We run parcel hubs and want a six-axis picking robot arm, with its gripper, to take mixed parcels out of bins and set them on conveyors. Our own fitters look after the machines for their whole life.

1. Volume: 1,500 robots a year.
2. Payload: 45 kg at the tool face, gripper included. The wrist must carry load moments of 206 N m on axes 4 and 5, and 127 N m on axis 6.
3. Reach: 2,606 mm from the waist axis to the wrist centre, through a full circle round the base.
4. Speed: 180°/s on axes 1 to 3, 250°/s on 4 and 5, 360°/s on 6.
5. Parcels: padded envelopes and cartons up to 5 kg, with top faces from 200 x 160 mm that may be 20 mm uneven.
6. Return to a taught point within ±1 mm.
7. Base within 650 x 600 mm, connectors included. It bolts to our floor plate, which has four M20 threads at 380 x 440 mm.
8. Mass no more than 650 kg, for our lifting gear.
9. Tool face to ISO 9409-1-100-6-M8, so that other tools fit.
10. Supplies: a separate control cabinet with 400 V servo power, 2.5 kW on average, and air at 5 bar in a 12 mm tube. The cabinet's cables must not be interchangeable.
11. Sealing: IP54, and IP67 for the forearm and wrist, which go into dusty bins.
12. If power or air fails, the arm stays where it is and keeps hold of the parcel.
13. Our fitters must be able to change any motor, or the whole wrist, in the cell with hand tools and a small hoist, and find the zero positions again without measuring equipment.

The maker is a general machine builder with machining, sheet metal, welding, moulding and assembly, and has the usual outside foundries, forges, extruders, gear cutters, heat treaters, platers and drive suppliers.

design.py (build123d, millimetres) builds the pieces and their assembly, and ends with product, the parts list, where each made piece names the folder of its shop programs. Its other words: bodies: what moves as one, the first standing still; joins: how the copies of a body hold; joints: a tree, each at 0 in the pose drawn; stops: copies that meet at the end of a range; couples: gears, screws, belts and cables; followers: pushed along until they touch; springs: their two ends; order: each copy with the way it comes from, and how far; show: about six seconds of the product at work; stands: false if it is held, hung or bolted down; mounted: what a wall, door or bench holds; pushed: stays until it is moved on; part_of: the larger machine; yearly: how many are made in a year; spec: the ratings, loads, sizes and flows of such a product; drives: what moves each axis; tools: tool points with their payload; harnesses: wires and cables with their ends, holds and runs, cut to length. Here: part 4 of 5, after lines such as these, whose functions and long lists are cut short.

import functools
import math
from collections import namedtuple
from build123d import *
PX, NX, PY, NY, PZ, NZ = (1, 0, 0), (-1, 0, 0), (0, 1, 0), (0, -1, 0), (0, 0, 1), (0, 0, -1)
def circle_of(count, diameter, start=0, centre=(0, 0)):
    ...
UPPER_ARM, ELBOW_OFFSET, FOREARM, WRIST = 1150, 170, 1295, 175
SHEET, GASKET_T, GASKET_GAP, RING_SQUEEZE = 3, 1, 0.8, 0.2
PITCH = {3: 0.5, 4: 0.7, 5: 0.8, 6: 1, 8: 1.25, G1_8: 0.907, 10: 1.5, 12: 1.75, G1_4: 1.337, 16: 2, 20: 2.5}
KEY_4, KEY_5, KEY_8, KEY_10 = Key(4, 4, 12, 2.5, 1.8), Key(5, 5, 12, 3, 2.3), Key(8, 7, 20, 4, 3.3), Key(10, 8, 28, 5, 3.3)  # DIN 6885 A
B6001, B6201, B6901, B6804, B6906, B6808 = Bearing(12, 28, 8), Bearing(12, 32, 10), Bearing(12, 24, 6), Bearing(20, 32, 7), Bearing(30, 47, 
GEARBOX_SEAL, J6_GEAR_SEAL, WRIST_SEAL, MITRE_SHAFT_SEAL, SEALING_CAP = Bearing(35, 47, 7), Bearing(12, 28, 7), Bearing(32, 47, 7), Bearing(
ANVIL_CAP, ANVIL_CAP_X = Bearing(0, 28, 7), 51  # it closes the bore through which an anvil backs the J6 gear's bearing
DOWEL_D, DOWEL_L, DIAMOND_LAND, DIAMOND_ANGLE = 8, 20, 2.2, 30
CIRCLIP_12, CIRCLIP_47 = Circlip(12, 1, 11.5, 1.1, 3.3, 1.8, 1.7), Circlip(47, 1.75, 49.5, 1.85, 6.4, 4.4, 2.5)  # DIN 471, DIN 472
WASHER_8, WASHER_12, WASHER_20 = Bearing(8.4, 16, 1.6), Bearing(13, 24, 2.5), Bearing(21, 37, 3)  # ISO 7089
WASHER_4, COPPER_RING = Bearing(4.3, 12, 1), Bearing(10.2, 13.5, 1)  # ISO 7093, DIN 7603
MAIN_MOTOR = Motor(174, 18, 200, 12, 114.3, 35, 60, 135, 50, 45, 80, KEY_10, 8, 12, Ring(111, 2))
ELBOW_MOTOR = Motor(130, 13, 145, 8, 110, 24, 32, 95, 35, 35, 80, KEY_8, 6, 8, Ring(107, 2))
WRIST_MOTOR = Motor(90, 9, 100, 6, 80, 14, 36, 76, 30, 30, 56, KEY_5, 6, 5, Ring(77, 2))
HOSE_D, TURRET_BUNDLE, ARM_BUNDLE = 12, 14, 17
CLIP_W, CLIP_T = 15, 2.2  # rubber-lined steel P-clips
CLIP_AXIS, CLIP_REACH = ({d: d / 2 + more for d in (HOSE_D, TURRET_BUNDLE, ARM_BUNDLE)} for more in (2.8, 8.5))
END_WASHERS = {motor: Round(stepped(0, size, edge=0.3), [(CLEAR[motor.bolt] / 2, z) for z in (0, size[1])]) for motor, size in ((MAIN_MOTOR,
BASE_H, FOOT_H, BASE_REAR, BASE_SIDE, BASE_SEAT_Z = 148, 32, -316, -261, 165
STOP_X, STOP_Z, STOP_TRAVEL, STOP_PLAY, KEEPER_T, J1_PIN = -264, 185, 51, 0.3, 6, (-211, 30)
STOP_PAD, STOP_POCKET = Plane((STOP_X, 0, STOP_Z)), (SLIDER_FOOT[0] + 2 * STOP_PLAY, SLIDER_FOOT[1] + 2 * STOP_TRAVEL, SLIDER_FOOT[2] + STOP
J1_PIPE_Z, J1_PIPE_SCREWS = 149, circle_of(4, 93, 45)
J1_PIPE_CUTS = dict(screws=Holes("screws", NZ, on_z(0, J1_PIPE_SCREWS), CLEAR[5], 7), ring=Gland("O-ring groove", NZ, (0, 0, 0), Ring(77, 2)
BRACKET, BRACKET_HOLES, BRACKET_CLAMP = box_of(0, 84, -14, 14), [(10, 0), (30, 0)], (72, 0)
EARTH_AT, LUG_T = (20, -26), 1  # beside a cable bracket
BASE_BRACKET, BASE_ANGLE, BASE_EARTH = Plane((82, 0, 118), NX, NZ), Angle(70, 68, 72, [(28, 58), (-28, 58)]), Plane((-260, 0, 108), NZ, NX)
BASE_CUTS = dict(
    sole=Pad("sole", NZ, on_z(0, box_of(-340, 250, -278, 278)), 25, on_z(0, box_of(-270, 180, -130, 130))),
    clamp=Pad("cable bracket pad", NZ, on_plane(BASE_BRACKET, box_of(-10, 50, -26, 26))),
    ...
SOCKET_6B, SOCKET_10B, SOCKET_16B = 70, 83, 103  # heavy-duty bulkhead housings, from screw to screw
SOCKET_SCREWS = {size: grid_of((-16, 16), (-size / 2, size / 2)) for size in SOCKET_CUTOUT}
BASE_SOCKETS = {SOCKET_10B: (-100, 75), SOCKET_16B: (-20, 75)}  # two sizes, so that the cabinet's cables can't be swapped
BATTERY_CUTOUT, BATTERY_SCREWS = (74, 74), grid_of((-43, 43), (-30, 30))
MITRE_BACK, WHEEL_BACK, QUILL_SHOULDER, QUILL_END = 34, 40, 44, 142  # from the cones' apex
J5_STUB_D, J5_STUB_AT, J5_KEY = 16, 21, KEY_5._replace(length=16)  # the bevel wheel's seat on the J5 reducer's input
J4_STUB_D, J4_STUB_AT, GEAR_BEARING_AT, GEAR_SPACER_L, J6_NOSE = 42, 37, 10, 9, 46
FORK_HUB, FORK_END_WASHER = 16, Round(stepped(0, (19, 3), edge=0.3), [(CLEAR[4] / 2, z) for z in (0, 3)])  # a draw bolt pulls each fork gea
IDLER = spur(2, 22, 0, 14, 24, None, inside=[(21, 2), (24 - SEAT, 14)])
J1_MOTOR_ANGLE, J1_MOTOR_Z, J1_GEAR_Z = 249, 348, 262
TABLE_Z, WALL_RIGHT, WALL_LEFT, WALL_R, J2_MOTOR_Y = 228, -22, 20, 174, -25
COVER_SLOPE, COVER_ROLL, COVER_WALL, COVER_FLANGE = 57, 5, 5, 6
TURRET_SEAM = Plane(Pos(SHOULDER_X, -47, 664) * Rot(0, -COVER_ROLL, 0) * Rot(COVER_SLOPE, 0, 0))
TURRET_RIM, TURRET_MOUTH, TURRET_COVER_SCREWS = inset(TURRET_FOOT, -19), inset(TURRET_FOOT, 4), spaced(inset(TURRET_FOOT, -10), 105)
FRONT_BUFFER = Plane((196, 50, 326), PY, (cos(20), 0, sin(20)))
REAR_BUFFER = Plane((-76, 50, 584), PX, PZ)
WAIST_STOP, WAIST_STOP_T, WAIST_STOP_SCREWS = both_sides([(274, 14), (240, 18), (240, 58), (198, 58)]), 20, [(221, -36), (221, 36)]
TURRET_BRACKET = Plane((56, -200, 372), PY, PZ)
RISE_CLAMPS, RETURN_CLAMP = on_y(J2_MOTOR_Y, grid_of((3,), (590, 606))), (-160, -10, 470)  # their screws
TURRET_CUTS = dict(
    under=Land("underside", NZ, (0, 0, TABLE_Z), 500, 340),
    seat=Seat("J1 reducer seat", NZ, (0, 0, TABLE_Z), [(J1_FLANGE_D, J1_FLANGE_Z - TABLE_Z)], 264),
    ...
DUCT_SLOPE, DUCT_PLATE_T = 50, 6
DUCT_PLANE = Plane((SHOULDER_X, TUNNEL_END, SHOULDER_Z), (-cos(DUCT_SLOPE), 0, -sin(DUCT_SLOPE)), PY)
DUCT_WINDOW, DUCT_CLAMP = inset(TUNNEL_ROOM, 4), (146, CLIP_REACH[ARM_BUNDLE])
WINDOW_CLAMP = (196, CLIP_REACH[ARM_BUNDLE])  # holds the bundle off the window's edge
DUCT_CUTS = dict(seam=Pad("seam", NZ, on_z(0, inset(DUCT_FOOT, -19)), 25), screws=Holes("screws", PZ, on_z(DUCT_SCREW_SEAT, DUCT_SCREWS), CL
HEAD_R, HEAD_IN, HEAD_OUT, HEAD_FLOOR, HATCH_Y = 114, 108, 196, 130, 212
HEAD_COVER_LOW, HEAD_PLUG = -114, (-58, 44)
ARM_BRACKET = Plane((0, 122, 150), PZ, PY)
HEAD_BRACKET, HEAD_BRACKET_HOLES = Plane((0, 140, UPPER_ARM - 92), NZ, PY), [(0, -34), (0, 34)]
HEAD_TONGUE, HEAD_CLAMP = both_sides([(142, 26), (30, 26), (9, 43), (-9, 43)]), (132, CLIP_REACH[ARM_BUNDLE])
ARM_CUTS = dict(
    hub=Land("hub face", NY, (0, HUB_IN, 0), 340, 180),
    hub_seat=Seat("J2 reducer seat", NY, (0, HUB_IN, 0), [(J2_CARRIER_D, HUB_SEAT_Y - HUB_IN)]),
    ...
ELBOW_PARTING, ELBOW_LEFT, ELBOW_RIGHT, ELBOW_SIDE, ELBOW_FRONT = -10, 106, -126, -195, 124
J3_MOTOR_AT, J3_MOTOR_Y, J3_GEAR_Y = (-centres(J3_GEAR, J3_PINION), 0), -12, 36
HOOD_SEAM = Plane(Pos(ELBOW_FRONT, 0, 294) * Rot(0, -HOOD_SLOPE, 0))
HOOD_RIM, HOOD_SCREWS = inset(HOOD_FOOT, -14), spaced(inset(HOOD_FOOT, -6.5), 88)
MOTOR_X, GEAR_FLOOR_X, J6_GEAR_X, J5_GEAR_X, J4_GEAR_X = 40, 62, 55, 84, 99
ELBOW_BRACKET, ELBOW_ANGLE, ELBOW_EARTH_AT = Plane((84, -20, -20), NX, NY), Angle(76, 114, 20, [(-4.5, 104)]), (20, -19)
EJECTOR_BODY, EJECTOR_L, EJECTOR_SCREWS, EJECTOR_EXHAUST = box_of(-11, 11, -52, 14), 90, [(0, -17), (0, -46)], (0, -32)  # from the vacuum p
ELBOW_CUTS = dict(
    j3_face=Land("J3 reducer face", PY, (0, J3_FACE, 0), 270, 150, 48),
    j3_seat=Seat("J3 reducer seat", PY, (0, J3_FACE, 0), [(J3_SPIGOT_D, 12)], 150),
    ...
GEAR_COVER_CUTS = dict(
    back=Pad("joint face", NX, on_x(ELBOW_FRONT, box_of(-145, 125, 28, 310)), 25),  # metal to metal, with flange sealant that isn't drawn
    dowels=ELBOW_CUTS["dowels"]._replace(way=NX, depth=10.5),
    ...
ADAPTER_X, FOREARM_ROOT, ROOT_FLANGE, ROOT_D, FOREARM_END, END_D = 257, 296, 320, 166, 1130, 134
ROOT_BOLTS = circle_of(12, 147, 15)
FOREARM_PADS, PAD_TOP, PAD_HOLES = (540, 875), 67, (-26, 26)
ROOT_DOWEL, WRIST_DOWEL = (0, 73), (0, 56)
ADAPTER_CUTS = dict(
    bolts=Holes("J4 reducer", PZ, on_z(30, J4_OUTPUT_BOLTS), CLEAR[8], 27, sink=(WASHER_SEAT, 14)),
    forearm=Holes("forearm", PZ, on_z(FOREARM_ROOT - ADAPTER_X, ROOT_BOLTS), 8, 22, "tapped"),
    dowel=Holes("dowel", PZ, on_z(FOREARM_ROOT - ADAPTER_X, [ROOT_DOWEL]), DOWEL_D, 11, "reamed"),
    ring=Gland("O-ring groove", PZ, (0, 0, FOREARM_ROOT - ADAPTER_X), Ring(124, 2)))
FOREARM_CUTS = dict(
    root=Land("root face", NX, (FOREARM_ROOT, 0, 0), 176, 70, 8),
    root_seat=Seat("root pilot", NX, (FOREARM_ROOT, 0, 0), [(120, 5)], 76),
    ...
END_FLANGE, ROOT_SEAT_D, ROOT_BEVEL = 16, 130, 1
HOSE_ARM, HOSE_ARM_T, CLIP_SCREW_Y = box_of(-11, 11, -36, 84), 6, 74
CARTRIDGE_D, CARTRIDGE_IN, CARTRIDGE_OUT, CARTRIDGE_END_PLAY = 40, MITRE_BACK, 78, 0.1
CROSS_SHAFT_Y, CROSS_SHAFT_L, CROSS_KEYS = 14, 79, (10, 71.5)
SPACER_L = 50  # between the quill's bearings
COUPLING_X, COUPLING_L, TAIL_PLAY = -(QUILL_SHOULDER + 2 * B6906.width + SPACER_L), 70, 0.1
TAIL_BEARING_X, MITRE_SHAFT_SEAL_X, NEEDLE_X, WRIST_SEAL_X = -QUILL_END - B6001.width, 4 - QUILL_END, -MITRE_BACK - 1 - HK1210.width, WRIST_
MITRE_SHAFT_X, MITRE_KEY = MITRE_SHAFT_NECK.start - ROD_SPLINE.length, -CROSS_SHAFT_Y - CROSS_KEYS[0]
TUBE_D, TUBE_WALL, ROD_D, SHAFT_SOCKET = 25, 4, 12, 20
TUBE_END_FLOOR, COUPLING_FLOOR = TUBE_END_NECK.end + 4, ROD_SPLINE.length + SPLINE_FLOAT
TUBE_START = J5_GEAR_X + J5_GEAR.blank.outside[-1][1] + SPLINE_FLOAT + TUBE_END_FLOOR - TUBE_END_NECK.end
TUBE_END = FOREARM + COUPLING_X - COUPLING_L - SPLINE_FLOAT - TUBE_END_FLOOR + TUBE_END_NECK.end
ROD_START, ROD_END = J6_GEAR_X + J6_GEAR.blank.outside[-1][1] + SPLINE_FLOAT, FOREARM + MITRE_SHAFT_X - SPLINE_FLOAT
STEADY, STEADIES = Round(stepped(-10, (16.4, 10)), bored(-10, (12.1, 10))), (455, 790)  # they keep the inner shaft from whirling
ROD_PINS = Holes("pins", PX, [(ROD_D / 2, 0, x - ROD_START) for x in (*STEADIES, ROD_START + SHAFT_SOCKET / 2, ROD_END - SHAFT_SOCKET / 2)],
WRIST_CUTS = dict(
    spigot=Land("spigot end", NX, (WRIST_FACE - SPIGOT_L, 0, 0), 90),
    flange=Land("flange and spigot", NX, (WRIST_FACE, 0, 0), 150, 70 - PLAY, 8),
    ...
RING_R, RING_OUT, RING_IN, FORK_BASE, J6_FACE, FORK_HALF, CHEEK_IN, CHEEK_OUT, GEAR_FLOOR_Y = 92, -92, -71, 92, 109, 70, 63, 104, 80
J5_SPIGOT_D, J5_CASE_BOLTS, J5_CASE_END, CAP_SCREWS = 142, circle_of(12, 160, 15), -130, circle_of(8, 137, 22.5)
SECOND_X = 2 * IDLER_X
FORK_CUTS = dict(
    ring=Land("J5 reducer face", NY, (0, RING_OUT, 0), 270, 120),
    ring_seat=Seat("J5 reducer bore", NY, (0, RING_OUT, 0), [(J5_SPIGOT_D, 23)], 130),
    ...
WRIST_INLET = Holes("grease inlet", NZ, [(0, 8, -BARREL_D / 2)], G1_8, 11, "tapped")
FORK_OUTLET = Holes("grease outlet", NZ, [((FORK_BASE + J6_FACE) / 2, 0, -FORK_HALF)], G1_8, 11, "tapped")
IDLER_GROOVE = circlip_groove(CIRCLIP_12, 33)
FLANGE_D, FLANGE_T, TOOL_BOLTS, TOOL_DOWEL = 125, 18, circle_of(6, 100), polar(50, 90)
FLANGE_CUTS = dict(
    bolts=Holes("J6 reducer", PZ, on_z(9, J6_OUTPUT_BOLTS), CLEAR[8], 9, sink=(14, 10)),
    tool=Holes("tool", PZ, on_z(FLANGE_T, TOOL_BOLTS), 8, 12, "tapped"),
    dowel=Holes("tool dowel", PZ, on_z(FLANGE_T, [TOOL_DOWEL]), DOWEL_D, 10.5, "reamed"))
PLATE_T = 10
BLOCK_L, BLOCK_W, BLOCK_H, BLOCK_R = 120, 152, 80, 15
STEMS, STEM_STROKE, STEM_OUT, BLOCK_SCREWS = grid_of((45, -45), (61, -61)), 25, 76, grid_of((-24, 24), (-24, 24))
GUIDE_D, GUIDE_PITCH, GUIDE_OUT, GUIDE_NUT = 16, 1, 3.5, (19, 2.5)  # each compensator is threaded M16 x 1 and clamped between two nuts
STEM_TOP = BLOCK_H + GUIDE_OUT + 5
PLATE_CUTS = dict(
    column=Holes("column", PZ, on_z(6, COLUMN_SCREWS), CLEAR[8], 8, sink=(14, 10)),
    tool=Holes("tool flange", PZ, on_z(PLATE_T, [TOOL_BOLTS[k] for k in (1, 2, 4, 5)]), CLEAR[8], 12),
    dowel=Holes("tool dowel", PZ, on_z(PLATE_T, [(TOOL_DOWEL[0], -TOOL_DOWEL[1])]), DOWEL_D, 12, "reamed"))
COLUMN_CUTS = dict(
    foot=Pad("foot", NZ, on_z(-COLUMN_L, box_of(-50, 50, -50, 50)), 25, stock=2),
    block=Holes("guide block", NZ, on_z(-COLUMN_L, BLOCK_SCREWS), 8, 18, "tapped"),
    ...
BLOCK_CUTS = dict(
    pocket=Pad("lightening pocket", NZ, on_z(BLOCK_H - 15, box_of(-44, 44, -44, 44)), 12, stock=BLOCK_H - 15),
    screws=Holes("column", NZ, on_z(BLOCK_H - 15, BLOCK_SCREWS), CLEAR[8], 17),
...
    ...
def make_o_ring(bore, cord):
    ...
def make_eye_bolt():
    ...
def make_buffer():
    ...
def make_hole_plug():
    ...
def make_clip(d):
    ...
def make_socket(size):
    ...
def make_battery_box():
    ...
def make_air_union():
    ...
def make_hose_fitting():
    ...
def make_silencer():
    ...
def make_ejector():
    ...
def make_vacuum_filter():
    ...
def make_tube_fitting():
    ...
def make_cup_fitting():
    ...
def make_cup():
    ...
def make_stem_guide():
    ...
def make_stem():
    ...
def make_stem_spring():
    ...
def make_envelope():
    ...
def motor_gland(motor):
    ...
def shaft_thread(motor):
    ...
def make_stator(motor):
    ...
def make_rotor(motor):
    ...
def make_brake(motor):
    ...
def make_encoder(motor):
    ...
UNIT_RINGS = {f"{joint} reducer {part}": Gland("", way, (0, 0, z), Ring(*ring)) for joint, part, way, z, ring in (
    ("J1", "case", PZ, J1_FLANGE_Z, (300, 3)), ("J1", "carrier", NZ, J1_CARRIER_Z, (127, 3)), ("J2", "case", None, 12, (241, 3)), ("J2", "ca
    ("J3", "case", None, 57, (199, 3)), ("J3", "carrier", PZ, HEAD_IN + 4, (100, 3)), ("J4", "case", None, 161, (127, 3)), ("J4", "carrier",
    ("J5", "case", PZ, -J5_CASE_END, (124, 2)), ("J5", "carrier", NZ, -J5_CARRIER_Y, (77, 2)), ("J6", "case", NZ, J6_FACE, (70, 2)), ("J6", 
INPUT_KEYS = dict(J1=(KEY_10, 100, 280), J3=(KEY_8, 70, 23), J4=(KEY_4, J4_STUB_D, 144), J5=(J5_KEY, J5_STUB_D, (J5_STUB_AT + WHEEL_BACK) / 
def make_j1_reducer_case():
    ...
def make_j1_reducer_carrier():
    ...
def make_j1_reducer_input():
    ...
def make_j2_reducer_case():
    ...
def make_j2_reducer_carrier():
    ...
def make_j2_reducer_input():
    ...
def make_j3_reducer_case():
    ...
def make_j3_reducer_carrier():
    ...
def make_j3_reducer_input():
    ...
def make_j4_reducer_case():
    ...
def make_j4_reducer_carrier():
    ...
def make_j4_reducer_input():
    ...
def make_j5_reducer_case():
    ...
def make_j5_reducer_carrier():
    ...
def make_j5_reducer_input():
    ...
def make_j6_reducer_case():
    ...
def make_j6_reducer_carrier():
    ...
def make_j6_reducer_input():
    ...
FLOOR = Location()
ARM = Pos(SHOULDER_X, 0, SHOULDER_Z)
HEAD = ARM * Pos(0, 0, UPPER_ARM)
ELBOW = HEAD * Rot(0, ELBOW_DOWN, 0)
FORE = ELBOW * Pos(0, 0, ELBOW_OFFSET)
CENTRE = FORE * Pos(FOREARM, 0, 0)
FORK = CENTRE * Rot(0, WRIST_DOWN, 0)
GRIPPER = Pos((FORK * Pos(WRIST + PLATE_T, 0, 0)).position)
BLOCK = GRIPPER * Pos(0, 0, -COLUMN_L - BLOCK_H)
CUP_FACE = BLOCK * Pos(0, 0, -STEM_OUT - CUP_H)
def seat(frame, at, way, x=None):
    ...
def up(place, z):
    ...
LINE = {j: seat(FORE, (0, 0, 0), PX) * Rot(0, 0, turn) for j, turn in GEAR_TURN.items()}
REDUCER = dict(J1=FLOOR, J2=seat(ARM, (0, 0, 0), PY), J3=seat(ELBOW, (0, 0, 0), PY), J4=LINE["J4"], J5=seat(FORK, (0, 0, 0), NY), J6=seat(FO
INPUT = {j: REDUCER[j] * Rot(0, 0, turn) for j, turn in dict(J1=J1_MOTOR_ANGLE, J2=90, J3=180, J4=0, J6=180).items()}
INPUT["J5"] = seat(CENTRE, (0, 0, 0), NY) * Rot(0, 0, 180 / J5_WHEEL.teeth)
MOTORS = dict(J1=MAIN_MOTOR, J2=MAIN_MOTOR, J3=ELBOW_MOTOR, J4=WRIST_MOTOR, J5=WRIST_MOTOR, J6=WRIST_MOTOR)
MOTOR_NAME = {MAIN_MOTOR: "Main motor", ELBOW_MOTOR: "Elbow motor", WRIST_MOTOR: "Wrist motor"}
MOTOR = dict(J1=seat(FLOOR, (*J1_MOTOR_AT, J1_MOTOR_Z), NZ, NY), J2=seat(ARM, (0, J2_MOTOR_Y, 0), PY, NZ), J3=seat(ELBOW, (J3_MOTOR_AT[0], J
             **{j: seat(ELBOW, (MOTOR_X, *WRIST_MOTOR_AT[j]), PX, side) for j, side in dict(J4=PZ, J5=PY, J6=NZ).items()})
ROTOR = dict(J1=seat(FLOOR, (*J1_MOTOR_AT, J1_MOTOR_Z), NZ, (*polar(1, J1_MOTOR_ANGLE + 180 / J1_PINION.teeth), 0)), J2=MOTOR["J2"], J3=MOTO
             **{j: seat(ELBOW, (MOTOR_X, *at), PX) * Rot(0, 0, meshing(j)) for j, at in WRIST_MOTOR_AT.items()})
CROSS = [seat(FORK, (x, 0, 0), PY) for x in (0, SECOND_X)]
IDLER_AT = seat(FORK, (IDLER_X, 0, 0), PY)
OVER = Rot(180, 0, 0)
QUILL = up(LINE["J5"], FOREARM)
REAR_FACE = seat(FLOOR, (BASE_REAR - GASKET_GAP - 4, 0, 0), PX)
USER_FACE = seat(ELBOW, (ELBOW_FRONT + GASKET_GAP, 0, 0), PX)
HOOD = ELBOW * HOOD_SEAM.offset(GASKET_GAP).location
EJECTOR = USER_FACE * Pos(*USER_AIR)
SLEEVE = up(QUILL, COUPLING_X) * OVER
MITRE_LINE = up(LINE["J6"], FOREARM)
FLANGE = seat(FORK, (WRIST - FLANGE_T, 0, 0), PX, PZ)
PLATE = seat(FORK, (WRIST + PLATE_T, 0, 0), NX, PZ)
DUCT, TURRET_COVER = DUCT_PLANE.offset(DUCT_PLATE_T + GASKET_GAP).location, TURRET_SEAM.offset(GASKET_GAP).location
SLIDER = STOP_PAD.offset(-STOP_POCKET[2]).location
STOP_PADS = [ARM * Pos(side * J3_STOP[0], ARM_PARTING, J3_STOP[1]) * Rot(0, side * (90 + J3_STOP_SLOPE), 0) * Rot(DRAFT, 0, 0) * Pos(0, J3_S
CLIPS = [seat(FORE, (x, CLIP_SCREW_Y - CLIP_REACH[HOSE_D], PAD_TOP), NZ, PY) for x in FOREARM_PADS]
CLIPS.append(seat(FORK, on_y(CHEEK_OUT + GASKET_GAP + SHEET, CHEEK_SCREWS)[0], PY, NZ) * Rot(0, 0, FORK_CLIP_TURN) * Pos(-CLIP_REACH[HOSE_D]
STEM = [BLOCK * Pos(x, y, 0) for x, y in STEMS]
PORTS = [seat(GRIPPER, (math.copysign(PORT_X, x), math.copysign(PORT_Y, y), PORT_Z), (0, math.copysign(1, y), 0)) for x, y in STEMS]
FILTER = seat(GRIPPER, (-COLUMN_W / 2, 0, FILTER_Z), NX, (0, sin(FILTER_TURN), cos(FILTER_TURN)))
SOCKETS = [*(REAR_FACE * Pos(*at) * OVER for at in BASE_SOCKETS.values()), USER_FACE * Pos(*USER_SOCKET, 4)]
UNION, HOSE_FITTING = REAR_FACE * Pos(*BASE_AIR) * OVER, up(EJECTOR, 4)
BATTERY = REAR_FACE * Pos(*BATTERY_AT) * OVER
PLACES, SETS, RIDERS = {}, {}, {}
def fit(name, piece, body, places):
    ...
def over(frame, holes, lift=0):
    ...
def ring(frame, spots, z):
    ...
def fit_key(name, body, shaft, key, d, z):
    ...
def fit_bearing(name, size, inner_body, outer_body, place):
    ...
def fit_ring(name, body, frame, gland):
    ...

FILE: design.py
def fit_plugs(name, body, frame, ports):
    fit(name + " rings", "Copper ring", body, over(frame, ports))
    fit(name + " plugs", "Screw plug", body, over(frame, ports, COPPER_RING.width))


def fit_on_washers(name, screw, body, places):
    fit(name + " washers", "Washer M8", body, places)
    fit(name, screw, body, [up(place, WASHER_8.width) for place in places])


def fit_diamond_pin(name, body, frame, holes, centre):
    """It stands in the last of the holes, and gives way toward the round fit at centre."""
    at = Vector(holes.spots[-1])
    fit(name, "Diamond pin", body, [up(seat(frame, at, holes.way, tuple(Vector(centre) - at)), -DOWEL_L / 2)])


def fit_clamp(name, d, body, hole, hanging=False, screw="Button screw M6x8"):
    """hole: the mouth of the tapped hole, its x pointing away from the loop; hanging: the loop hangs over the bracket's edge."""
    fit(name + " clamp", f"Cable clamp {d}", body, [(up(hole, CLIP_T) * OVER if hanging else hole) * Pos(-CLIP_REACH[d], 0, 0)])
    fit(name + " clamp screw", screw, body, [up(hole, CLIP_T)])


def copies(piece, shape):
    return [place * shape for place in PLACES[piece]]


MOTOR_ON = dict(J1="turret", J2="turret", J3="elbow", J4="elbow", J5="elbow", J6="elbow")
for j, motor in MOTORS.items():
    fit(j + " motor", MOTOR_NAME[motor] + " stator", MOTOR_ON[j], [MOTOR[j]])
    fit(j + " motor", MOTOR_NAME[motor] + " rotor", j + " rotor", [ROTOR[j]])
    fit(j + " motor", MOTOR_NAME[motor] + " brake", MOTOR_ON[j], [MOTOR[j]])
    fit(j + " motor", MOTOR_NAME[motor] + " encoder", MOTOR_ON[j], [MOTOR[j]])
    fit(j + " motor screws", {12: "Cap screw M12x35", 8: "Cap screw M8x25", 6: "Cap screw M6x20"}[motor.screw], MOTOR_ON[j], ring(MOTOR[j] * OVER, circle_of(4, motor.circle, 45), motor.thick))
    fit_key(j + " motor key", j + " rotor", ROTOR[j], motor.key, motor.shaft, 0.62 * motor.out)
    fit_ring(j + " motor", MOTOR_ON[j], MOTOR[j], motor_gland(motor))
    if j != "J2":
        washer = up(ROTOR[j], motor.out + 1)
        fit(j + " end washer", MOTOR_NAME[motor].replace("motor", "end washer"), j + " rotor", [washer])
        fit(j + " draw bolt", {12: "Cap screw M12x25", 8: "Cap screw M8x20", 5: "Cap screw M5x12"}[motor.bolt], j + " rotor", [up(washer, END_WASHERS[motor].outside[-1][1])])
CASE_ON = dict(J1="turret", J2="turret", J3="elbow", J4="elbow", J5="fork", J6="fork")
CARRIER_ON = dict(J1="base", J2="upper arm", J3="upper arm", J4="forearm", J5="forearm", J6="tool")
for name, gland in UNIT_RINGS.items():
    fit_ring(name, (CASE_ON if name.endswith("case") else CARRIER_ON)[name[:2]], REDUCER[name[:2]], gland)
for j, key in INPUT_KEYS.items():
    fit_key(j + " input key", j + " input", INPUT[j], *key)

for name, d, (across, high) in zip(("arm base", "turret base"), (ARM_BUNDLE, TURRET_BUNDLE), BASE_ANGLE.screws):
    fit_clamp(name, d, "base", seat(BASE_BRACKET.location, (BASE_ANGLE.foot, across, high), PX, (0, across, 0)))
fit_clamp("turret", TURRET_BUNDLE, "turret", seat(TURRET_BRACKET.location, (*BRACKET_CLAMP, SHEET), PZ, PY))
fit_clamp("duct", ARM_BUNDLE, "turret", seat(DUCT_PLANE.location, (*DUCT_CLAMP, DUCT_PLATE_T), PZ, PY))
fit_clamp("arm", ARM_BUNDLE, "upper arm", seat(ARM * ARM_BRACKET.location, (*BRACKET_CLAMP, SHEET), PZ, NY))
fit_clamp("head", ARM_BUNDLE, "upper arm", seat(ARM * HEAD_BRACKET.location, (*HEAD_CLAMP, SHEET), PZ, PY))
fit_clamp("elbow", ARM_BUNDLE, "elbow", seat(ELBOW * ELBOW_BRACKET.location, (ELBOW_ANGLE.foot - SHEET, *ELBOW_ANGLE.screws[0]), NX, PY), hanging=True)
for name, d, at, side in zip(("arm rise", "turret rise", "arm return"), (ARM_BUNDLE, TURRET_BUNDLE, ARM_BUNDLE), (*RISE_CLAMPS, RETURN_CLAMP), (PX, NX, NX)):
    fit_clamp(name, d, "turret", seat(FLOOR, at, NY, side), screw="Button screw M6x12")
fit_clamp("window", ARM_BUNDLE, "turret", seat(DUCT_PLANE.location, (*WINDOW_CLAMP, DUCT_PLATE_T), PZ, PY))
fit("base earth", "Cap screw M8x12", "base", over(FLOOR, BASE_CUTS["earth"], LUG_T))
for body, frame, cuts in (("turret", FLOOR, TURRET_CUTS), ("upper arm", ARM, ARM_CUTS), ("elbow", ELBOW, ELBOW_CUTS)):
    fit(body + " earth", "Cap screw M5x10", body, over(frame, cuts["earth"], LUG_T))
for body, frame, cuts in (("elbow", ELBOW, ELBOW_CUTS), ("fork", FORK, FORK_CUTS)):
    fit(body + " retainer washers", "Washer M4", body, over(frame, cuts["retainers"]))
    fit(body + " retainers", "Button screw M4x8", body, over(frame, cuts["retainers"], WASHER_4.width))

fit("eyes", "Eye bolt", "base", [place * Rot(0, 0, 90) for place in over(FLOOR, BASE_CUTS["eyes"])])
fit("anchor washers", "Washer M20", "base", over(FLOOR, BASE_CUTS["anchors"]))
fit("anchor", "Anchor bolt", "base", over(FLOOR, BASE_CUTS["anchors"], WASHER_20.width))
fit("stop keeper", "Button screw M6x16", "base", over(FLOOR, BASE_CUTS["keeper"], KEEPER_T))
fit("J1 carrier", "Cap screw M16x50", "base", over(FLOOR, BASE_CUTS["carrier"]))
fit("J1 pipe", "Cap screw M5x12", "base", over(FLOOR, BASE_CUTS["pipe"], 5))
fit_ring("J1 pipe", "base", up(FLOOR, J1_PIPE_Z), J1_PIPE_CUTS["ring"])
fit("base bracket", "Cap screw M6x12", "base", over(FLOOR, BASE_CUTS["clamp_screws"], SHEET))
fit("connector plate", "Cap screw M6x12", "base", over(FLOOR, BASE_CUTS["rear_screws"], GASKET_GAP + 4))
fit("side plate", "Cap screw M6x12", "base", over(FLOOR, BASE_CUTS["side_screws"], GASKET_GAP + 4))
fit("base sockets", "Cap screw M4x8", "base", [*(place for socket, size in zip(SOCKETS, BASE_SOCKETS) for place in ring(socket, SOCKET_SCREWS[size], 4)), *ring(BATTERY, BATTERY_SCREWS, 4)])

fit("J1 case", "Cap screw M12x35", "turret", over(FLOOR, TURRET_CUTS["case"], 14))
fit("J1 case", "Cap screw M12x30", "turret", over(FLOOR, TURRET_CUTS["blind_case"], 14))
fit("J2 case", "Cap screw M12x45", "turret", over(FLOOR, TURRET_CUTS["j2_case"], 27))
fit("waist stop", "Cap screw M12x45", "turret", over(FLOOR, TURRET_CUTS["stop"], WAIST_STOP_T))
fit("turret bracket", "Cap screw M6x12", "turret", over(FLOOR, TURRET_CUTS["clamp_screws"], SHEET))
fit("turret cover", "Button screw M6x16", "turret", ring(TURRET_COVER, TURRET_COVER_SCREWS, COVER_FLANGE))
fit("wall plugs", "Button screw M6x8", "turret", over(FLOOR, TURRET_CUTS["spare"]))
for name, ports in (("J2 grease", "grease"), ("J1 inlet", "j1_inlet"), ("J1 outlet", "j1_vent")):
    fit_plugs(name, "turret", FLOOR, TURRET_CUTS[ports])
fit("front buffer", "Buffer", "turret", [FRONT_BUFFER.location])
fit("rear buffer", "Buffer", "turret", [REAR_BUFFER.location])
fit("duct plate", "Cap screw M8x20", "turret", over(FLOOR, TURRET_CUTS["duct"], DUCT_PLATE_T))
fit("duct cover", "Cap screw M6x45", "turret", over(DUCT, DUCT_CUTS["screws"]))

for name, screw, bolts in (("J2 carrier", "Cap screw M12x50", "hub_bolts"), ("J3 carrier", "Cap screw M12x35", "head_bolts")):
    fit(name + " washers", "Washer M12", "upper arm", over(ARM, ARM_CUTS[bolts]))
    fit(name, screw, "upper arm", over(ARM, ARM_CUTS[bolts], WASHER_12.width))
fit_ring("J3 pipe", "upper arm", ARM, ARM_CUTS["ring"])
fit("head bracket", "Cap screw M6x12", "upper arm", over(ARM, ARM_CUTS["head_clamp_screws"], SHEET))
fit("J3 pipe", "Cap screw M5x12", "upper arm", over(ARM, ARM_CUTS["pipe"], 5))
fit("arm bracket", "Button screw M6x12", "upper arm", over(ARM, ARM_CUTS["clamp_screws"], SHEET))
fit("hatch", "Button screw M6x12", "upper arm", over(ARM, ARM_CUTS["hatch_screws"], GASKET_GAP + SHEET))
fit("head cover", "Button screw M6x12", "upper arm", over(ARM, ARM_CUTS["cover_screws"], GASKET_GAP + SHEET)[:-2])
fit("head cover", "Button screw M6x8", "upper arm", over(ARM, ARM_CUTS["cover_screws"])[-2:])

fit("J3 case", "Cap screw M10x45", "elbow", over(ELBOW, ELBOW_CUTS["j3_case"], 29))
fit("J4 case", "Cap screw M8x80", "elbow", over(ELBOW, GEAR_COVER_CUTS["case"], 65))
fit_on_washers("gearbox cover", "Cap screw M8x25", "elbow", over(ELBOW, GEAR_COVER_CUTS["screws"]))
fit("gearbox dowels", "Dowel", "elbow", over(ELBOW, ELBOW_CUTS["dowels"], -DOWEL_L / 2)[:1])
fit_diamond_pin("gearbox dowels", "elbow", ELBOW, ELBOW_CUTS["dowels"], ELBOW_CUTS["dowels"].spots[0])
fit("elbow bracket", "Cap screw M6x12", "elbow", over(ELBOW, ELBOW_CUTS["clamp_screws"], SHEET))
fit("side cover", "Button screw M6x12", "elbow", over(ELBOW, ELBOW_CUTS["side_screws"], GASKET_GAP + SHEET))
fit("user plate", "Button screw M6x12", "elbow", over(ELBOW, ELBOW_CUTS["user"], GASKET_GAP + 4))
fit("user socket", "Cap screw M4x8", "elbow", ring(SOCKETS[2], SOCKET_SCREWS[SOCKET_6B], 4))
fit("ejector screws", "Cap screw M4x12", "elbow", ring(EJECTOR, EJECTOR_SCREWS, 4))
fit_plugs("gearbox grease", "elbow", ELBOW, ELBOW_CUTS["grease"])
fit_plugs("J3 grease", "elbow", ELBOW, ELBOW_CUTS["j3_grease"])
fit("access plugs", "Taper plug", "elbow", over(ELBOW, ELBOW_CUTS["access"], -0.3))
fit("hood", "Cap screw M5x16", "elbow", ring(HOOD, HOOD_SCREWS, COVER_FLANGE))
for k, (housing, x) in enumerate((("elbow", J6_GEAR_X), ("J5 shaft", J5_GEAR_X))):
    fit_bearing(f"J6 gear bearing {k + 1}", 6804, "J6 shaft", housing, up(LINE["J6"], x))
    fit_bearing(f"J5 gear bearing {k + 1}", 6906, "J5 shaft", "J4 input", up(LINE["J5"], J4_GEAR_X + GEAR_BEARING_AT + k * (B6906.width + GEAR_SPACER_L)))
fit("gear circlip", "Bore circlip", "J4 input", [up(LINE["J4"], J4_GEAR_X + GEAR_BEARING_AT) * OVER])

fit_on_washers("J4 carrier", "Cap screw M8x40", "forearm", over(up(LINE["J4"], ADAPTER_X), ADAPTER_CUTS["bolts"]))
fit_on_washers("forearm root", "Cap screw M8x45", "forearm", ring(LINE["J4"], ROOT_BOLTS, ROOT_FLANGE))
fit_ring("root", "forearm", up(LINE["J4"], ADAPTER_X), ADAPTER_CUTS["ring"])
fit_ring("wrist", "forearm", FORE, FOREARM_CUTS["end_ring"])

fit("wrist inlet", "Taper plug", "forearm", over(CENTRE, WRIST_INLET, -0.3))
fit("root dowel", "Dowel", "forearm", ring(LINE["J4"], [ROOT_DOWEL], FOREARM_ROOT - DOWEL_L / 2))
fit("wrist dowel", "Dowel", "forearm", ring(LINE["J4"], [WRIST_DOWEL], FOREARM_END - DOWEL_L / 2))
fit_on_washers("wrist flange", "Cap screw M8x35", "forearm", over(CENTRE, WRIST_CUTS["bolts"], END_FLANGE))
fit_on_washers("J5 carrier", "Cap screw M8x25", "forearm", over(CENTRE, WRIST_CUTS["carrier"]))
fit("hose arms", "Button screw M6x16", "forearm", over(FORE, FOREARM_CUTS["pads"], HOSE_ARM_T))
fit("hose clips", "Button screw M6x8", "forearm", [clip * Pos(CLIP_REACH[HOSE_D], 0, CLIP_T) for clip in CLIPS[:2]])
for k in range(2):
    fit_bearing(f"quill bearing {k + 1}", 6906, "J5 shaft", "forearm", up(QUILL, -QUILL_SHOULDER - B6906.width - k * (SPACER_L + B6906.width)))
fit("quill circlip", "Bore circlip", "forearm", [SLEEVE])
fit_key("mitre key", "J6 shaft", MITRE_LINE, KEY_4, ROD_D, MITRE_KEY)
fit_bearing("shaft bearing", 6001, "J6 shaft", "J5 shaft", up(QUILL, TAIL_BEARING_X))
fit("shaft pins", "Spring pin", "J6 shaft", over(up(LINE["J6"], ROD_START), ROD_PINS, 2))
CROSS_BODIES = [("cross shaft", "forearm"), ("second shaft", "fork")]
for place, (shaft, housing) in zip(CROSS, CROSS_BODIES):
    for k, y in enumerate((CARTRIDGE_IN, CARTRIDGE_OUT - B6201.width)):
        fit_bearing(f"{shaft} bearing {k + 1}", 6201, shaft, housing, up(place, y))
        fit_key(f"{shaft} keys", shaft, up(place, CROSS_SHAFT_Y), KEY_4, 12, CROSS_KEYS[k])
    fit(shaft + " end washer", "Fork end washer", shaft, [up(place, CARTRIDGE_OUT + FORK_HUB)])
    fit(shaft + " draw bolt", "Cap screw M4x12", shaft, [up(place, CARTRIDGE_OUT + FORK_HUB + FORK_END_WASHER.outside[-1][1])])
fit_bearing("fork bearing", 6808, "forearm", "fork", up(CROSS[0], CARTRIDGE_OUT - B6808.width))
for k in range(2):
    fit_bearing(f"idler bearing {k + 1}", 6901, "fork", "idler", up(IDLER_AT, GEAR_FLOOR_Y + 4 + k * B6901.width))

fit("J5 case", "Cap screw M6x30", "fork", over(FORK, FORK_CUTS["case"], 20))
fit("wrist cap", "Cap screw M4x12", "fork", ring(REDUCER["J5"], CAP_SCREWS, 5 - J5_CASE_END))
fit("fork cover", "Button screw M6x12", "fork", over(FORK, FORK_CUTS["cover"], GASKET_GAP + SHEET)[1:])
fit("wrist outlet", "Taper plug", "fork", over(FORK, FORK_OUTLET, -0.3))
fit("fork clip", "Button screw M6x16", "fork", [CLIPS[2] * Pos(CLIP_REACH[HOSE_D], 0, CLIP_T)])
fit("J6 case", "Cap screw M6x35", "fork", over(FORK, FORK_CUTS["j6_case"], 22))
fit("J6 carrier", "Cap screw M8x20", "tool", over(FLANGE, FLANGE_CUTS["bolts"]))
fit_diamond_pin("tool dowel", "tool", FLANGE, FLANGE_CUTS["dowel"], (0, 0, FLANGE_T))
fit("tool plate", "Cap screw M8x20", "tool", [place * OVER for place in over(PLATE, PLATE_CUTS["tool"], -PLATE_T)])
fit("column", "Cap screw M8x20", "tool", over(PLATE, PLATE_CUTS["column"]))
fit("gallery plugs", "Taper plug", "tool", over(GRIPPER, COLUMN_CUTS["plugs"], -1))
fit("guide block", "Cap screw M8x30", "tool", over(BLOCK, BLOCK_CUTS["screws"]))
for k, (stem, port) in enumerate(zip(STEM, PORTS), 1):
    fit("vacuum savers", "Vacuum saver", f"stem {k}", [up(stem, STEM_TOP)])
    fit(f"lower nut {k}", "Guide nut", "tool", [up(stem, -GUIDE_NUT[1])])
    fit("upper nuts", "Guide nut", "tool", [up(stem, BLOCK_H)])
    fit(f"port {k}", "Tube fitting", "tool", [port])

if __name__ == "__main__":
    bracket, mitre, fork_gear, cartridge = make_cable_bracket(), make_mitre_gear(), make_fork_gear(), make_bearing_cartridge()
    tube_end, coupling = make_tube_end(), make_shaft_coupling()
    assembly = Compound(children=[
        FLOOR * make_base(),  # Base-1
        REAR_FACE * make_connector_plate(),  # Connector plate-1
        seat(FLOOR, (0, BASE_SIDE, 0), NY) * make_base_gasket(),  # Base gasket-1
        seat(FLOOR, (0, BASE_SIDE - GASKET_GAP, 0), NY) * make_base_side_plate(),  # Base side plate-1
        SLIDER * make_stop_slider(),  # Stop slider-1
        STOP_PAD.location * make_stop_keeper(),  # Stop keeper-1
        BATTERY * make_battery_box(),  # Battery box-1
        SOCKETS[0] * make_socket(SOCKET_10B),  # Turret socket-1
        SOCKETS[1] * make_socket(SOCKET_16B),  # Arm socket-1
        seat(FLOOR, (BASE_REAR - GASKET_T, 0, 0), PX) * make_connector_gasket(),  # Connector gasket-1
        UNION * make_air_union(),  # Air union-1
        *[place * bracket for place in (TURRET_BRACKET.location, ARM * ARM_BRACKET.location)],  # Cable bracket
        BASE_BRACKET.location * make_base_bracket(),  # Base bracket-1
        ELBOW * ELBOW_BRACKET.location * make_angle_bracket(),  # Angle bracket-1
        up(FLOOR, J1_PIPE_Z) * make_waist_pipe(),  # Waist pipe-1
        REDUCER["J1"] * make_j1_reducer_case(),  # J1 reducer case-1
        REDUCER["J1"] * make_j1_reducer_carrier(),  # J1 reducer carrier-1
        INPUT["J1"] * make_j1_reducer_input(),  # J1 reducer input-1
        up(INPUT["J1"], J1_GEAR_Z) * make_j1_centre_gear(),  # J1 centre gear-1
        up(ROTOR["J1"], MAIN_MOTOR.collar) * make_j1_pinion(),  # J1 pinion-1
        up(FLOOR, 314) * OVER * make_shaft_seal(70, 90, 10),  # J1 pipe seal-1
        FLOOR * make_turret(),  # Turret-1
        TURRET_SEAM.location * make_turret_gasket(),  # Turret gasket-1
        TURRET_COVER * make_turret_cover(),  # Turret cover-1
        up(FLOOR, TABLE_Z - WAIST_STOP_T) * make_waist_stop(),  # Waist stop-1
        DUCT_PLANE.location * make_duct_plate(),  # Duct plate-1
        up(DUCT, -GASKET_GAP) * make_duct_gasket(),  # Duct gasket-1
        DUCT * make_duct_cover(),  # Duct cover-1
        REDUCER["J2"] * make_j2_reducer_case(),  # J2 reducer case-1
        REDUCER["J2"] * make_j2_reducer_carrier(),  # J2 reducer carrier-1
        INPUT["J2"] * make_j2_reducer_input(),  # J2 reducer input-1
        ARM * make_upper_arm(),  # Upper arm-1
        seat(ARM, ARM_CUTS["v_ring"].at, PY) * make_v_ring(),  # V-ring-1
        *[place * make_stop_pad() for place in STOP_PADS],  # Stop pad
        seat(ARM, (0, HATCH_Y + GASKET_T, 0), NY) * make_hatch_gasket(),  # Hatch gasket-1
        seat(ARM, (0, HATCH_Y + GASKET_GAP + SHEET, 0), NY) * make_arm_hatch(),  # Arm hatch-1
        seat(HEAD, (0, HEAD_OUT + GASKET_T, 0), NY) * make_head_gasket(),  # Head gasket-1
        seat(HEAD, (0, HEAD_OUT + GASKET_GAP + SHEET, 0), NY) * make_arm_head_cover(),  # Arm head cover-1
        seat(HEAD, (HEAD_PLUG[0], HEAD_OUT + GASKET_GAP + SHEET, HEAD_PLUG[1]), PY) * make_hole_plug(),  # Hole plug-1
        ARM * HEAD_BRACKET.location * make_head_bracket(),  # Head bracket-1
        seat(HEAD, (0, HEAD_FLOOR + 5, 0), NY) * make_elbow_pipe(),  # Elbow pipe-1
        REDUCER["J3"] * make_j3_reducer_case(),  # J3 reducer case-1
        seat(HEAD, (0, 0, 0), PY) * make_j3_reducer_carrier(),  # J3 reducer carrier-1
        INPUT["J3"] * make_j3_reducer_input(),  # J3 reducer input-1
        up(INPUT["J3"], J3_GEAR_Y) * OVER * make_j3_centre_gear(),  # J3 centre gear-1
        up(ROTOR["J3"], ELBOW_MOTOR.collar) * make_j3_pinion(),  # J3 pinion-1
        up(REDUCER["J3"], -4) * make_shaft_seal(50, 72, 8),  # J3 pipe seal-1
        ELBOW * make_elbow_housing(),  # Elbow housing-1
        ELBOW * HOOD_SEAM.location * make_hood_gasket(),  # Hood gasket-1
        HOOD * make_elbow_hood(),  # Elbow hood-1
        seat(ELBOW, (0, ELBOW_SIDE, 0), NY) * make_side_gasket(),  # Side gasket-1
        seat(ELBOW, (0, ELBOW_SIDE - GASKET_GAP, 0), NY) * make_elbow_side_cover(),  # Elbow side cover-1
        up(USER_FACE, -GASKET_GAP) * make_user_gasket(),  # User gasket-1
        SOCKETS[2] * make_socket(SOCKET_6B),  # User socket-1
        USER_FACE * make_user_plate(),  # User plate-1
        EJECTOR * make_ejector(),  # Ejector-1
        HOSE_FITTING * make_hose_fitting(),  # Hose fitting-1
        EJECTOR * Pos(*EJECTOR_EXHAUST, 4) * make_silencer(),  # Silencer-1
        ELBOW * make_gearbox_cover(),  # Gearbox cover-1
        up(LINE["J4"], J4_GEAR_X) * make_j4_gear(),  # J4 gear-1
        up(LINE["J4"], J4_GEAR_X + GEARBOX_SEAL.width + 0.5) * OVER * make_shaft_seal(*GEARBOX_SEAL),  # Gearbox seal-1
        up(LINE["J4"], J4_GEAR_X + GEAR_BEARING_AT + B6906.width) * make_outer_gear_spacer(),  # Outer gear spacer-1
        up(LINE["J5"], J4_GEAR_X + GEAR_BEARING_AT + B6906.width) * make_inner_gear_spacer(),  # Inner gear spacer-1
        up(LINE["J5"], J6_GEAR_X + J6_NOSE - 1) * OVER * make_shaft_seal(*J6_GEAR_SEAL),  # J6 gear seal-1
        up(LINE["J5"], J5_GEAR_X) * make_j5_gear(),  # J5 gear-1
        up(LINE["J6"], J6_GEAR_X) * make_j6_gear(),  # J6 gear-1
        seat(FORE, (ANVIL_CAP_X, 0, 0), NX) * make_sealing_cap(ANVIL_CAP),  # Gearbox sealing cap-1
        up(ROTOR["J4"], WRIST_MOTOR.collar) * make_j4_pinion(),  # J4 pinion-1
        up(ROTOR["J5"], WRIST_MOTOR.collar) * make_j5_pinion(),  # J5 pinion-1
        up(ROTOR["J6"], WRIST_MOTOR.collar) * make_j6_pinion(),  # J6 pinion-1
        REDUCER["J4"] * make_j4_reducer_case(),  # J4 reducer case-1
        REDUCER["J4"] * make_j4_reducer_carrier(),  # J4 reducer carrier-1
        INPUT["J4"] * make_j4_reducer_input(),  # J4 reducer input-1
        up(LINE["J4"], ADAPTER_X) * make_forearm_adapter(),  # Forearm adapter-1
        FORE * make_forearm(),  # Forearm-1
        *[FORE * Pos(x, 0, PAD_TOP) * make_hose_arm() for x in FOREARM_PADS],  # Hose arm
        *[place * make_clip(HOSE_D) for place in CLIPS],  # Hose clip
        up(LINE["J5"], TUBE_START) * make_drive_tube(),  # Drive tube-1
        *[place * Pos(0, 0, -TUBE_END_FLOOR) * tube_end for place in (up(LINE["J5"], TUBE_START), up(LINE["J5"], TUBE_END) * OVER)],  # Tube end
        up(LINE["J6"], ROD_START) * make_drive_shaft(),  # Drive shaft-1
        *[place * Pos(0, 0, -COUPLING_FLOOR) * coupling for place in (up(LINE["J6"], ROD_START), up(LINE["J6"], ROD_END) * OVER)],  # Shaft coupling
        *[up(LINE["J6"], x) * make_steady_bush() for x in STEADIES],  # Steady bush
        SLEEVE * make_coupling_sleeve(),  # Coupling sleeve-1
        up(QUILL, WRIST_SEAL_X) * make_shaft_seal(*WRIST_SEAL),  # Wrist seal-1
        MITRE_LINE * make_mitre_shaft(),  # Mitre shaft-1
        up(MITRE_LINE, TAIL_BEARING_X - CIRCLIP_12.thick) * make_circlip(CIRCLIP_12),  # Mitre shaft circlip-1
        up(QUILL, MITRE_SHAFT_SEAL_X) * make_shaft_seal(*MITRE_SHAFT_SEAL),  # Mitre shaft seal-1
        up(QUILL, NEEDLE_X) * make_needle_bearing(),  # Needle bearing-1
        QUILL * make_bevel_quill(),  # Bevel quill-1
        up(QUILL, COUPLING_X + B6906.width) * make_inner_spacer(),  # Inner spacer-1
        up(QUILL, COUPLING_X + B6906.width) * make_outer_spacer(),  # Outer spacer-1
        CENTRE * make_wrist_body(),  # Wrist body-1
        REDUCER["J5"] * make_j5_reducer_case(),  # J5 reducer case-1
        seat(CENTRE, (0, 0, 0), NY) * make_j5_reducer_carrier(),  # J5 reducer carrier-1
        INPUT["J5"] * make_j5_reducer_input(),  # J5 reducer input-1
        INPUT["J5"] * OVER * make_bevel_wheel(),  # Bevel wheel-1
        up(REDUCER["J5"], -J5_CASE_END) * make_wrist_cap(),  # Wrist cap-1
        FORK * make_wrist_fork(),  # Wrist fork-1
        up(CROSS[0], CHEEK_IN + 0.5) * make_shaft_seal(40, 52, 7),  # Fork seal-1
        up(CROSS[0], CHEEK_OUT) * make_fork_gasket(),  # Fork gasket-1
        up(CROSS[0], CHEEK_OUT + GASKET_GAP) * make_fork_cover(),  # Fork cover-1
        *[place * mitre for place in (up(LINE["J6"], FOREARM), CROSS[0] * OVER, CROSS[1] * OVER, up(INPUT["J6"], SECOND_X) * OVER)],  # Mitre gear
        *[up(place, CARTRIDGE_IN) * cartridge for place in CROSS],  # Bearing cartridge
        *[up(place, CROSS_SHAFT_Y) * make_cross_shaft() for place in CROSS],  # Cross shaft
        *[up(place, CARTRIDGE_OUT) * fork_gear for place in CROSS],  # Fork gear
        up(IDLER_AT, CHEEK_IN) * make_idler_pin(),  # Idler pin-1
        up(IDLER_AT, CHEEK_IN + IDLER_GROOVE.start) * make_circlip(CIRCLIP_12),  # Idler circlip-1
        up(IDLER_AT, GEAR_FLOOR_Y + 2) * Rot(0, 0, 180 / IDLER.teeth) * make_idler_gear(),  # Idler gear-1
        REDUCER["J6"] * make_j6_reducer_case(),  # J6 reducer case-1
        FLANGE * Pos(0, 0, FLANGE_T - WRIST) * make_j6_reducer_carrier(),  # J6 reducer carrier-1
        INPUT["J6"] * make_j6_reducer_input(),  # J6 reducer input-1
        FLANGE * make_tool_flange(),  # Tool flange-1
        up(FLANGE, 4) * make_sealing_cap(SEALING_CAP),  # Sealing cap-1
        PLATE * make_tool_plate(),  # Tool plate-1
        GRIPPER * make_gripper_column(),  # Gripper column-1
        BLOCK * make_guide_block(),  # Guide block-1
        FILTER * make_vacuum_filter(),  # Vacuum filter-1
        *[place * make_stem_guide() for place in STEM],  # Stem guide
        *[place * make_stem() for place in STEM],  # Stem
        *[up(place, SPRING_SEAT) * make_stem_spring() for place in STEM],  # Stem spring
        *[up(place, -STEM_OUT) * make_cup_fitting() for place in STEM],  # Cup fitting
        *[up(place, -STEM_OUT) * make_cup() for place in STEM],  # Suction cup
        CUP_FACE * Rot(0, 0, ENVELOPE_TURN) * make_envelope(),  # Envelope-1
        *copies("Anchor bolt", make_anchor_bolt()),  # Anchor bolt
        *copies("Bearing 6001 inner ring", make_inner_ring(B6001)),  # Bearing 6001 inner ring
        *copies("Bearing 6001 outer ring", make_outer_ring(B6001)),  # Bearing 6001 outer ring
        *copies("Bearing 6201 inner ring", make_inner_ring(B6201)),  # Bearing 6201 inner ring
        *copies("Bearing 6201 outer ring", make_outer_ring(B6201)),  # Bearing 6201 outer ring
        *copies("Bearing 6804 inner ring", make_inner_ring(B6804)),  # Bearing 6804 inner ring
        *copies("Bearing 6804 outer ring", make_outer_ring(B6804)),  # Bearing 6804 outer ring
        *copies("Bearing 6808 inner ring", make_inner_ring(B6808)),  # Bearing 6808 inner ring
        *copies("Bearing 6808 outer ring", make_outer_ring(B6808)),  # Bearing 6808 outer ring
        *copies("Bearing 6901 inner ring", make_inner_ring(B6901)),  # Bearing 6901 inner ring
        *copies("Bearing 6901 outer ring", make_outer_ring(B6901)),  # Bearing 6901 outer ring
        *copies("Bearing 6906 inner ring", make_inner_ring(B6906)),  # Bearing 6906 inner ring
        *copies("Bearing 6906 outer ring", make_outer_ring(B6906)),  # Bearing 6906 outer ring
        *copies("Bore circlip", make_bore_circlip(CIRCLIP_47)),  # Bore circlip
        *copies("Buffer", make_buffer()),  # Buffer
        *copies("Button screw M4x8", make_button_screw(4, 8)),  # Button screw M4x8
        *copies("Button screw M6x8", make_button_screw(6, 8)),  # Button screw M6x8
        *copies("Button screw M6x12", make_button_screw(6, 12)),  # Button screw M6x12
        *copies("Button screw M6x16", make_button_screw(6, 16)),  # Button screw M6x16
        *copies("Cable clamp 14", make_clip(TURRET_BUNDLE)),  # Cable clamp 14
        *copies("Cable clamp 17", make_clip(ARM_BUNDLE)),  # Cable clamp 17
        *copies("Cap screw M4x8", make_cap_screw(4, 8)),  # Cap screw M4x8
        *copies("Cap screw M4x12", make_cap_screw(4, 12)),  # Cap screw M4x12
        *copies("Cap screw M5x10", make_cap_screw(5, 10)),  # Cap screw M5x10
        *copies("Cap screw M5x12", make_cap_screw(5, 12)),  # Cap screw M5x12
        *copies("Cap screw M5x16", make_cap_screw(5, 16)),  # Cap screw M5x16
        *copies("Cap screw M6x12", make_cap_screw(6, 12)),  # Cap screw M6x12
        *copies("Cap screw M6x20", make_cap_screw(6, 20)),  # Cap screw M6x20
        *copies("Cap screw M6x30", make_cap_screw(6, 30)),  # Cap screw M6x30
        *copies("Cap screw M6x35", make_cap_screw(6, 35)),  # Cap screw M6x35
        *copies("Cap screw M6x45", make_cap_screw(6, 45)),  # Cap screw M6x45
        *copies("Cap screw M8x12", make_cap_screw(8, 12)),  # Cap screw M8x12
        *copies("Cap screw M8x20", make_cap_screw(8, 20)),  # Cap screw M8x20
        *copies("Cap screw M8x25", make_cap_screw(8, 25)),  # Cap screw M8x25
        *copies("Cap screw M8x30", make_cap_screw(8, 30)),  # Cap screw M8x30
        *copies("Cap screw M8x35", make_cap_screw(8, 35)),  # Cap screw M8x35
        *copies("Cap screw M8x40", make_cap_screw(8, 40)),  # Cap screw M8x40
        *copies("Cap screw M8x45", make_cap_screw(8, 45)),  # Cap screw M8x45
        *copies("Cap screw M8x80", make_cap_screw(8, 80)),  # Cap screw M8x80
        *copies("Cap screw M10x45", make_cap_screw(10, 45)),  # Cap screw M10x45
        *copies("Cap screw M12x25", make_cap_screw(12, 25)),  # Cap screw M12x25
        *copies("Cap screw M12x30", make_cap_screw(12, 30)),  # Cap screw M12x30
        *copies("Cap screw M12x35", make_cap_screw(12, 35)),  # Cap screw M12x35
        *copies("Cap screw M12x45", make_cap_screw(12, 45)),  # Cap screw M12x45
        *copies("Cap screw M12x50", make_cap_screw(12, 50)),  # Cap screw M12x50
        *copies("Cap screw M16x50", make_cap_screw(16, 50)),  # Cap screw M16x50
        *copies("Copper ring", make_washer(COPPER_RING)),  # Copper ring
        *copies("Diamond pin", make_diamond_pin()),  # Diamond pin
        *copies("Dowel", make_dowel()),  # Dowel
        *copies("Elbow end washer", make_elbow_end_washer()),  # Elbow end washer
        *copies("Elbow motor brake", make_brake(ELBOW_MOTOR)),  # Elbow motor brake
        *copies("Elbow motor encoder", make_encoder(ELBOW_MOTOR)),  # Elbow motor encoder
        *copies("Elbow motor rotor", make_rotor(ELBOW_MOTOR)),  # Elbow motor rotor
        *copies("Elbow motor stator", make_stator(ELBOW_MOTOR)),  # Elbow motor stator
        *copies("Eye bolt", make_eye_bolt()),  # Eye bolt
        *copies("Fork end washer", make_fork_end_washer()),  # Fork end washer
        *copies("Guide nut", make_guide_nut()),  # Guide nut
        *copies("Key 4x4x12", make_key(KEY_4)),  # Key 4x4x12
        *copies("Key 5x5x12", make_key(KEY_5)),  # Key 5x5x12
        *copies("Key 5x5x16", make_key(J5_KEY)),  # Key 5x5x16
        *copies("Key 8x7x20", make_key(KEY_8)),  # Key 8x7x20
        *copies("Key 10x8x28", make_key(KEY_10)),  # Key 10x8x28
        *copies("Main end washer", make_main_end_washer()),  # Main end washer
        *copies("Main motor brake", make_brake(MAIN_MOTOR)),  # Main motor brake
        *copies("Main motor encoder", make_encoder(MAIN_MOTOR)),  # Main motor encoder
        *copies("Main motor rotor", make_rotor(MAIN_MOTOR)),  # Main motor rotor
        *copies("Main motor stator", make_stator(MAIN_MOTOR)),  # Main motor stator
        *copies("O-ring 55x2", make_o_ring(55, 2)),  # O-ring 55x2
        *copies("O-ring 70x2", make_o_ring(70, 2)),  # O-ring 70x2
        *copies("O-ring 77x2", make_o_ring(77, 2)),  # O-ring 77x2
        *copies("O-ring 100x3", make_o_ring(100, 3)),  # O-ring 100x3
        *copies("O-ring 107x2", make_o_ring(107, 2)),  # O-ring 107x2
        *copies("O-ring 111x2", make_o_ring(111, 2)),  # O-ring 111x2
        *copies("O-ring 124x2", make_o_ring(124, 2)),  # O-ring 124x2
        *copies("O-ring 127x3", make_o_ring(127, 3)),  # O-ring 127x3
        *copies("O-ring 199x3", make_o_ring(199, 3)),  # O-ring 199x3
        *copies("O-ring 241x3", make_o_ring(241, 3)),  # O-ring 241x3
        *copies("O-ring 300x3", make_o_ring(300, 3)),  # O-ring 300x3
        *copies("Screw plug", make_screw_plug()),  # Screw plug
        *copies("Spring pin", make_spring_pin()),  # Spring pin
        *copies("Taper plug", make_taper_plug()),  # Taper plug
        *copies("Tube fitting", make_tube_fitting()),  # Tube fitting
        *copies("Vacuum saver", make_tube_fitting()),  # Vacuum saver
        *copies("Washer M4", make_washer(WASHER_4)),  # Washer M4
        *copies("Washer M8", make_washer(WASHER_8)),  # Washer M8
        *copies("Washer M12", make_washer(WASHER_12)),  # Washer M12
        *copies("Washer M20", make_washer(WASHER_20)),  # Washer M20
        *copies("Wrist end washer", make_wrist_end_washer()),  # Wrist end washer
        *copies("Wrist motor brake", make_brake(WRIST_MOTOR)),  # Wrist motor brake
        *copies("Wrist motor encoder", make_encoder(WRIST_MOTOR)),  # Wrist motor encoder
        *copies("Wrist motor rotor", make_rotor(WRIST_MOTOR)),  # Wrist motor rotor

        *copies("Wrist motor stator", make_stator(WRIST_MOTOR)),  # Wrist motor stator
    ])

# ================================================================ product
YELLOW, GREY, BLACK_STEEL, BLACK_ALLOY = "#f2cc0c paint", "#3a3a3c paint", "blackened steel", "#262626 anodised aluminium"
CAST_ALLOY, BAR_ALLOY, SHEET_ALLOY, MILD, C45, GEAR_STEEL = "aluminium A356", "aluminium 6061-T6", "aluminium 5052-H32", "mild steel S235", "steel C45", "case-hardening steel 16MnCr5"
# The foundry supplies its A356 castings solution-treated and aged (T6), before they are machined.
MADE = [
    ("cast iron", GREY, ["Base"]), ("ductile iron", YELLOW, ["Turret"]), (MILD, GREY, ["Connector plate", "Base side plate", "Stop keeper"]), (MILD, YELLOW, ["Waist stop", "Duct plate", "User plate"]),
    (CAST_ALLOY, YELLOW, ["Turret cover", "Duct cover", "Upper arm", "Elbow housing", "Elbow hood", "Gearbox cover", "Forearm", "Wrist body", "Wrist fork"]),
    (SHEET_ALLOY, YELLOW, ["Arm hatch", "Arm head cover", "Elbow side cover", "Fork cover"]), (BAR_ALLOY, YELLOW, ["Forearm adapter"]), (MILD, "zinc steel", ["Cable bracket", "Head bracket", "Angle bracket", "Base bracket", "Hose arm"]),
    (BAR_ALLOY, BLACK_ALLOY, ["Wrist cap", "Tool plate", "Gripper column", "Guide block"]), (C45, BLACK_STEEL, ["Tool flange", "Stop slider"]),
    (C45, "bright steel", ["Waist pipe", "Elbow pipe", "Tube end", "Shaft coupling", "Inner spacer", "Outer spacer", "Bearing cartridge", "Cross shaft", "Idler pin"]),
    (GEAR_STEEL, "bright steel", ["J1 centre gear", "J1 pinion", "J3 centre gear", "J3 pinion", "J4 gear", "J4 pinion", "J5 gear", "J5 pinion", "J6 gear", "J6 pinion", "Fork gear", "Idler gear", "Mitre gear", "Bevel wheel", "Bevel quill"]),
    ("hardened shaft steel", "bright steel", ["Drive shaft"]), ("acetal (POM)", "white plastic", ["Steady bush"]),
    (C45, "bright steel", ["Main end washer", "Elbow end washer", "Wrist end washer", "Fork end washer", "Inner gear spacer", "Outer gear spacer"]),
    (GEAR_STEEL, "bright steel", ["Mitre shaft", "Coupling sleeve"]), ("structural steel S355", "bright steel", ["Drive tube"]),
    ("rubber NBR", "black rubber", ["Connector gasket", "Hood gasket", "Side gasket", "User gasket", "Fork gasket", "Base gasket", "Turret gasket", "Duct gasket", "Hatch gasket", "Head gasket"]),
    ("rubber NBR", "#e0b814 rubber", ["Stop pad"])]


def thread(male, d, start, end, pitch=None):
    return {"male": male, "d": d, "pitch": pitch or PITCH[d], "from": [0, 0, start], "to": [0, 0, end]}


def tapped(*cuts):
    return [{**thread(False, cut.d, 0, 0), "from": s, "to": tuple(Vector(s) - Vector(cut.way) * cut.depth)} for cut in cuts if cut for s in cut.spots]


def unit(name, material, finish, grams, *threads):
    return {"bought": name, "material": material, "finish": finish, "grams": grams, **({"threads": list(threads)} if threads else {})}


NAMED_BEARINGS = {"6808": ("thin section bearing 40 x 52 x 7, radial, 3.4 kN", 16, 16), "6906": ("sealed ball bearing 6906-2RS, 30 x 47 x 9, 7.2 kN", 20, 28),
                  "6001": ("sealed ball bearing 6001-2RS, 12 x 28 x 8, 5.1 kN", 7, 15)}  # grams of the inner and the outer ring
PIECES = {name: {"folder": name.lower().replace(" ", "_"), "material": material, "finish": finish} for material, finish, names in MADE for name in names}
for name in PLACES:
    kind, size = name.split()[0], name.split()[-1]
    if kind in ("Cap", "Button"):  # cap screws are class 12.9; every screw goes in with thread locker, which also seals the wrist motors' through threads
        PIECES[name] = {"bought": ("ISO4762 " if kind == "Cap" else "ISO7380 ") + size, "finish": BLACK_STEEL}
    elif kind == "Key":
        PIECES[name] = {"bought": f"parallel key DIN6885 A {size.replace('x', ' x ')}, steel C45", "material": C45, "finish": "bright steel"}
    elif kind == "O-ring":
        PIECES[name] = {"bought": "ORING " + size, "material": "rubber NBR"}
    elif kind == "Bearing":  # the plain numbers are open, and run in a grease bath
        number = name.split()[1]
        PIECES[name] = unit(NAMED_BEARINGS[number][0], "bearing steel 100Cr6", "bright steel", NAMED_BEARINGS[number][1 + ("outer" in name)]) if number in NAMED_BEARINGS else {"bought": "BEARING " + number}
# name; grams of stator, rotor, brake and encoder. The kW are the mean over a working cycle; a motor holds its rated torque without end, and gives it up to full speed for 30% of the time.
for motor, name, grams in ((MAIN_MOTOR, "AC servo motor 400 V 4.5 kW, 30 N m at 22 A, 80 N m peak, 4500 rpm (S3 30%)", (15000, 7500, 5500, 500)),
                           (ELBOW_MOTOR, "AC servo motor 400 V 2.5 kW, 12 N m at 9 A, 36 N m peak, 4500 rpm (S3 30%)", (6800, 3000, 2200, 400)),
                           (WRIST_MOTOR, "AC servo motor 400 V 1 kW, 4 N m at 3.5 A, 9 N m peak, 5000 rpm (S3 30%)", (2300, 900, 800, 250))):
    for part, finish, g in zip(("stator", "rotor", "brake", "encoder"), ("black paint", "bright steel", "black paint", "#c8161d plastic"), grams):
        PIECES[f"{MOTOR_NAME[motor]} {part}"] = unit(name + ", with shaft seal, 90 V brake and absolute encoder", "steel", finish, g, *tapped(part == "rotor" and shaft_thread(motor)))
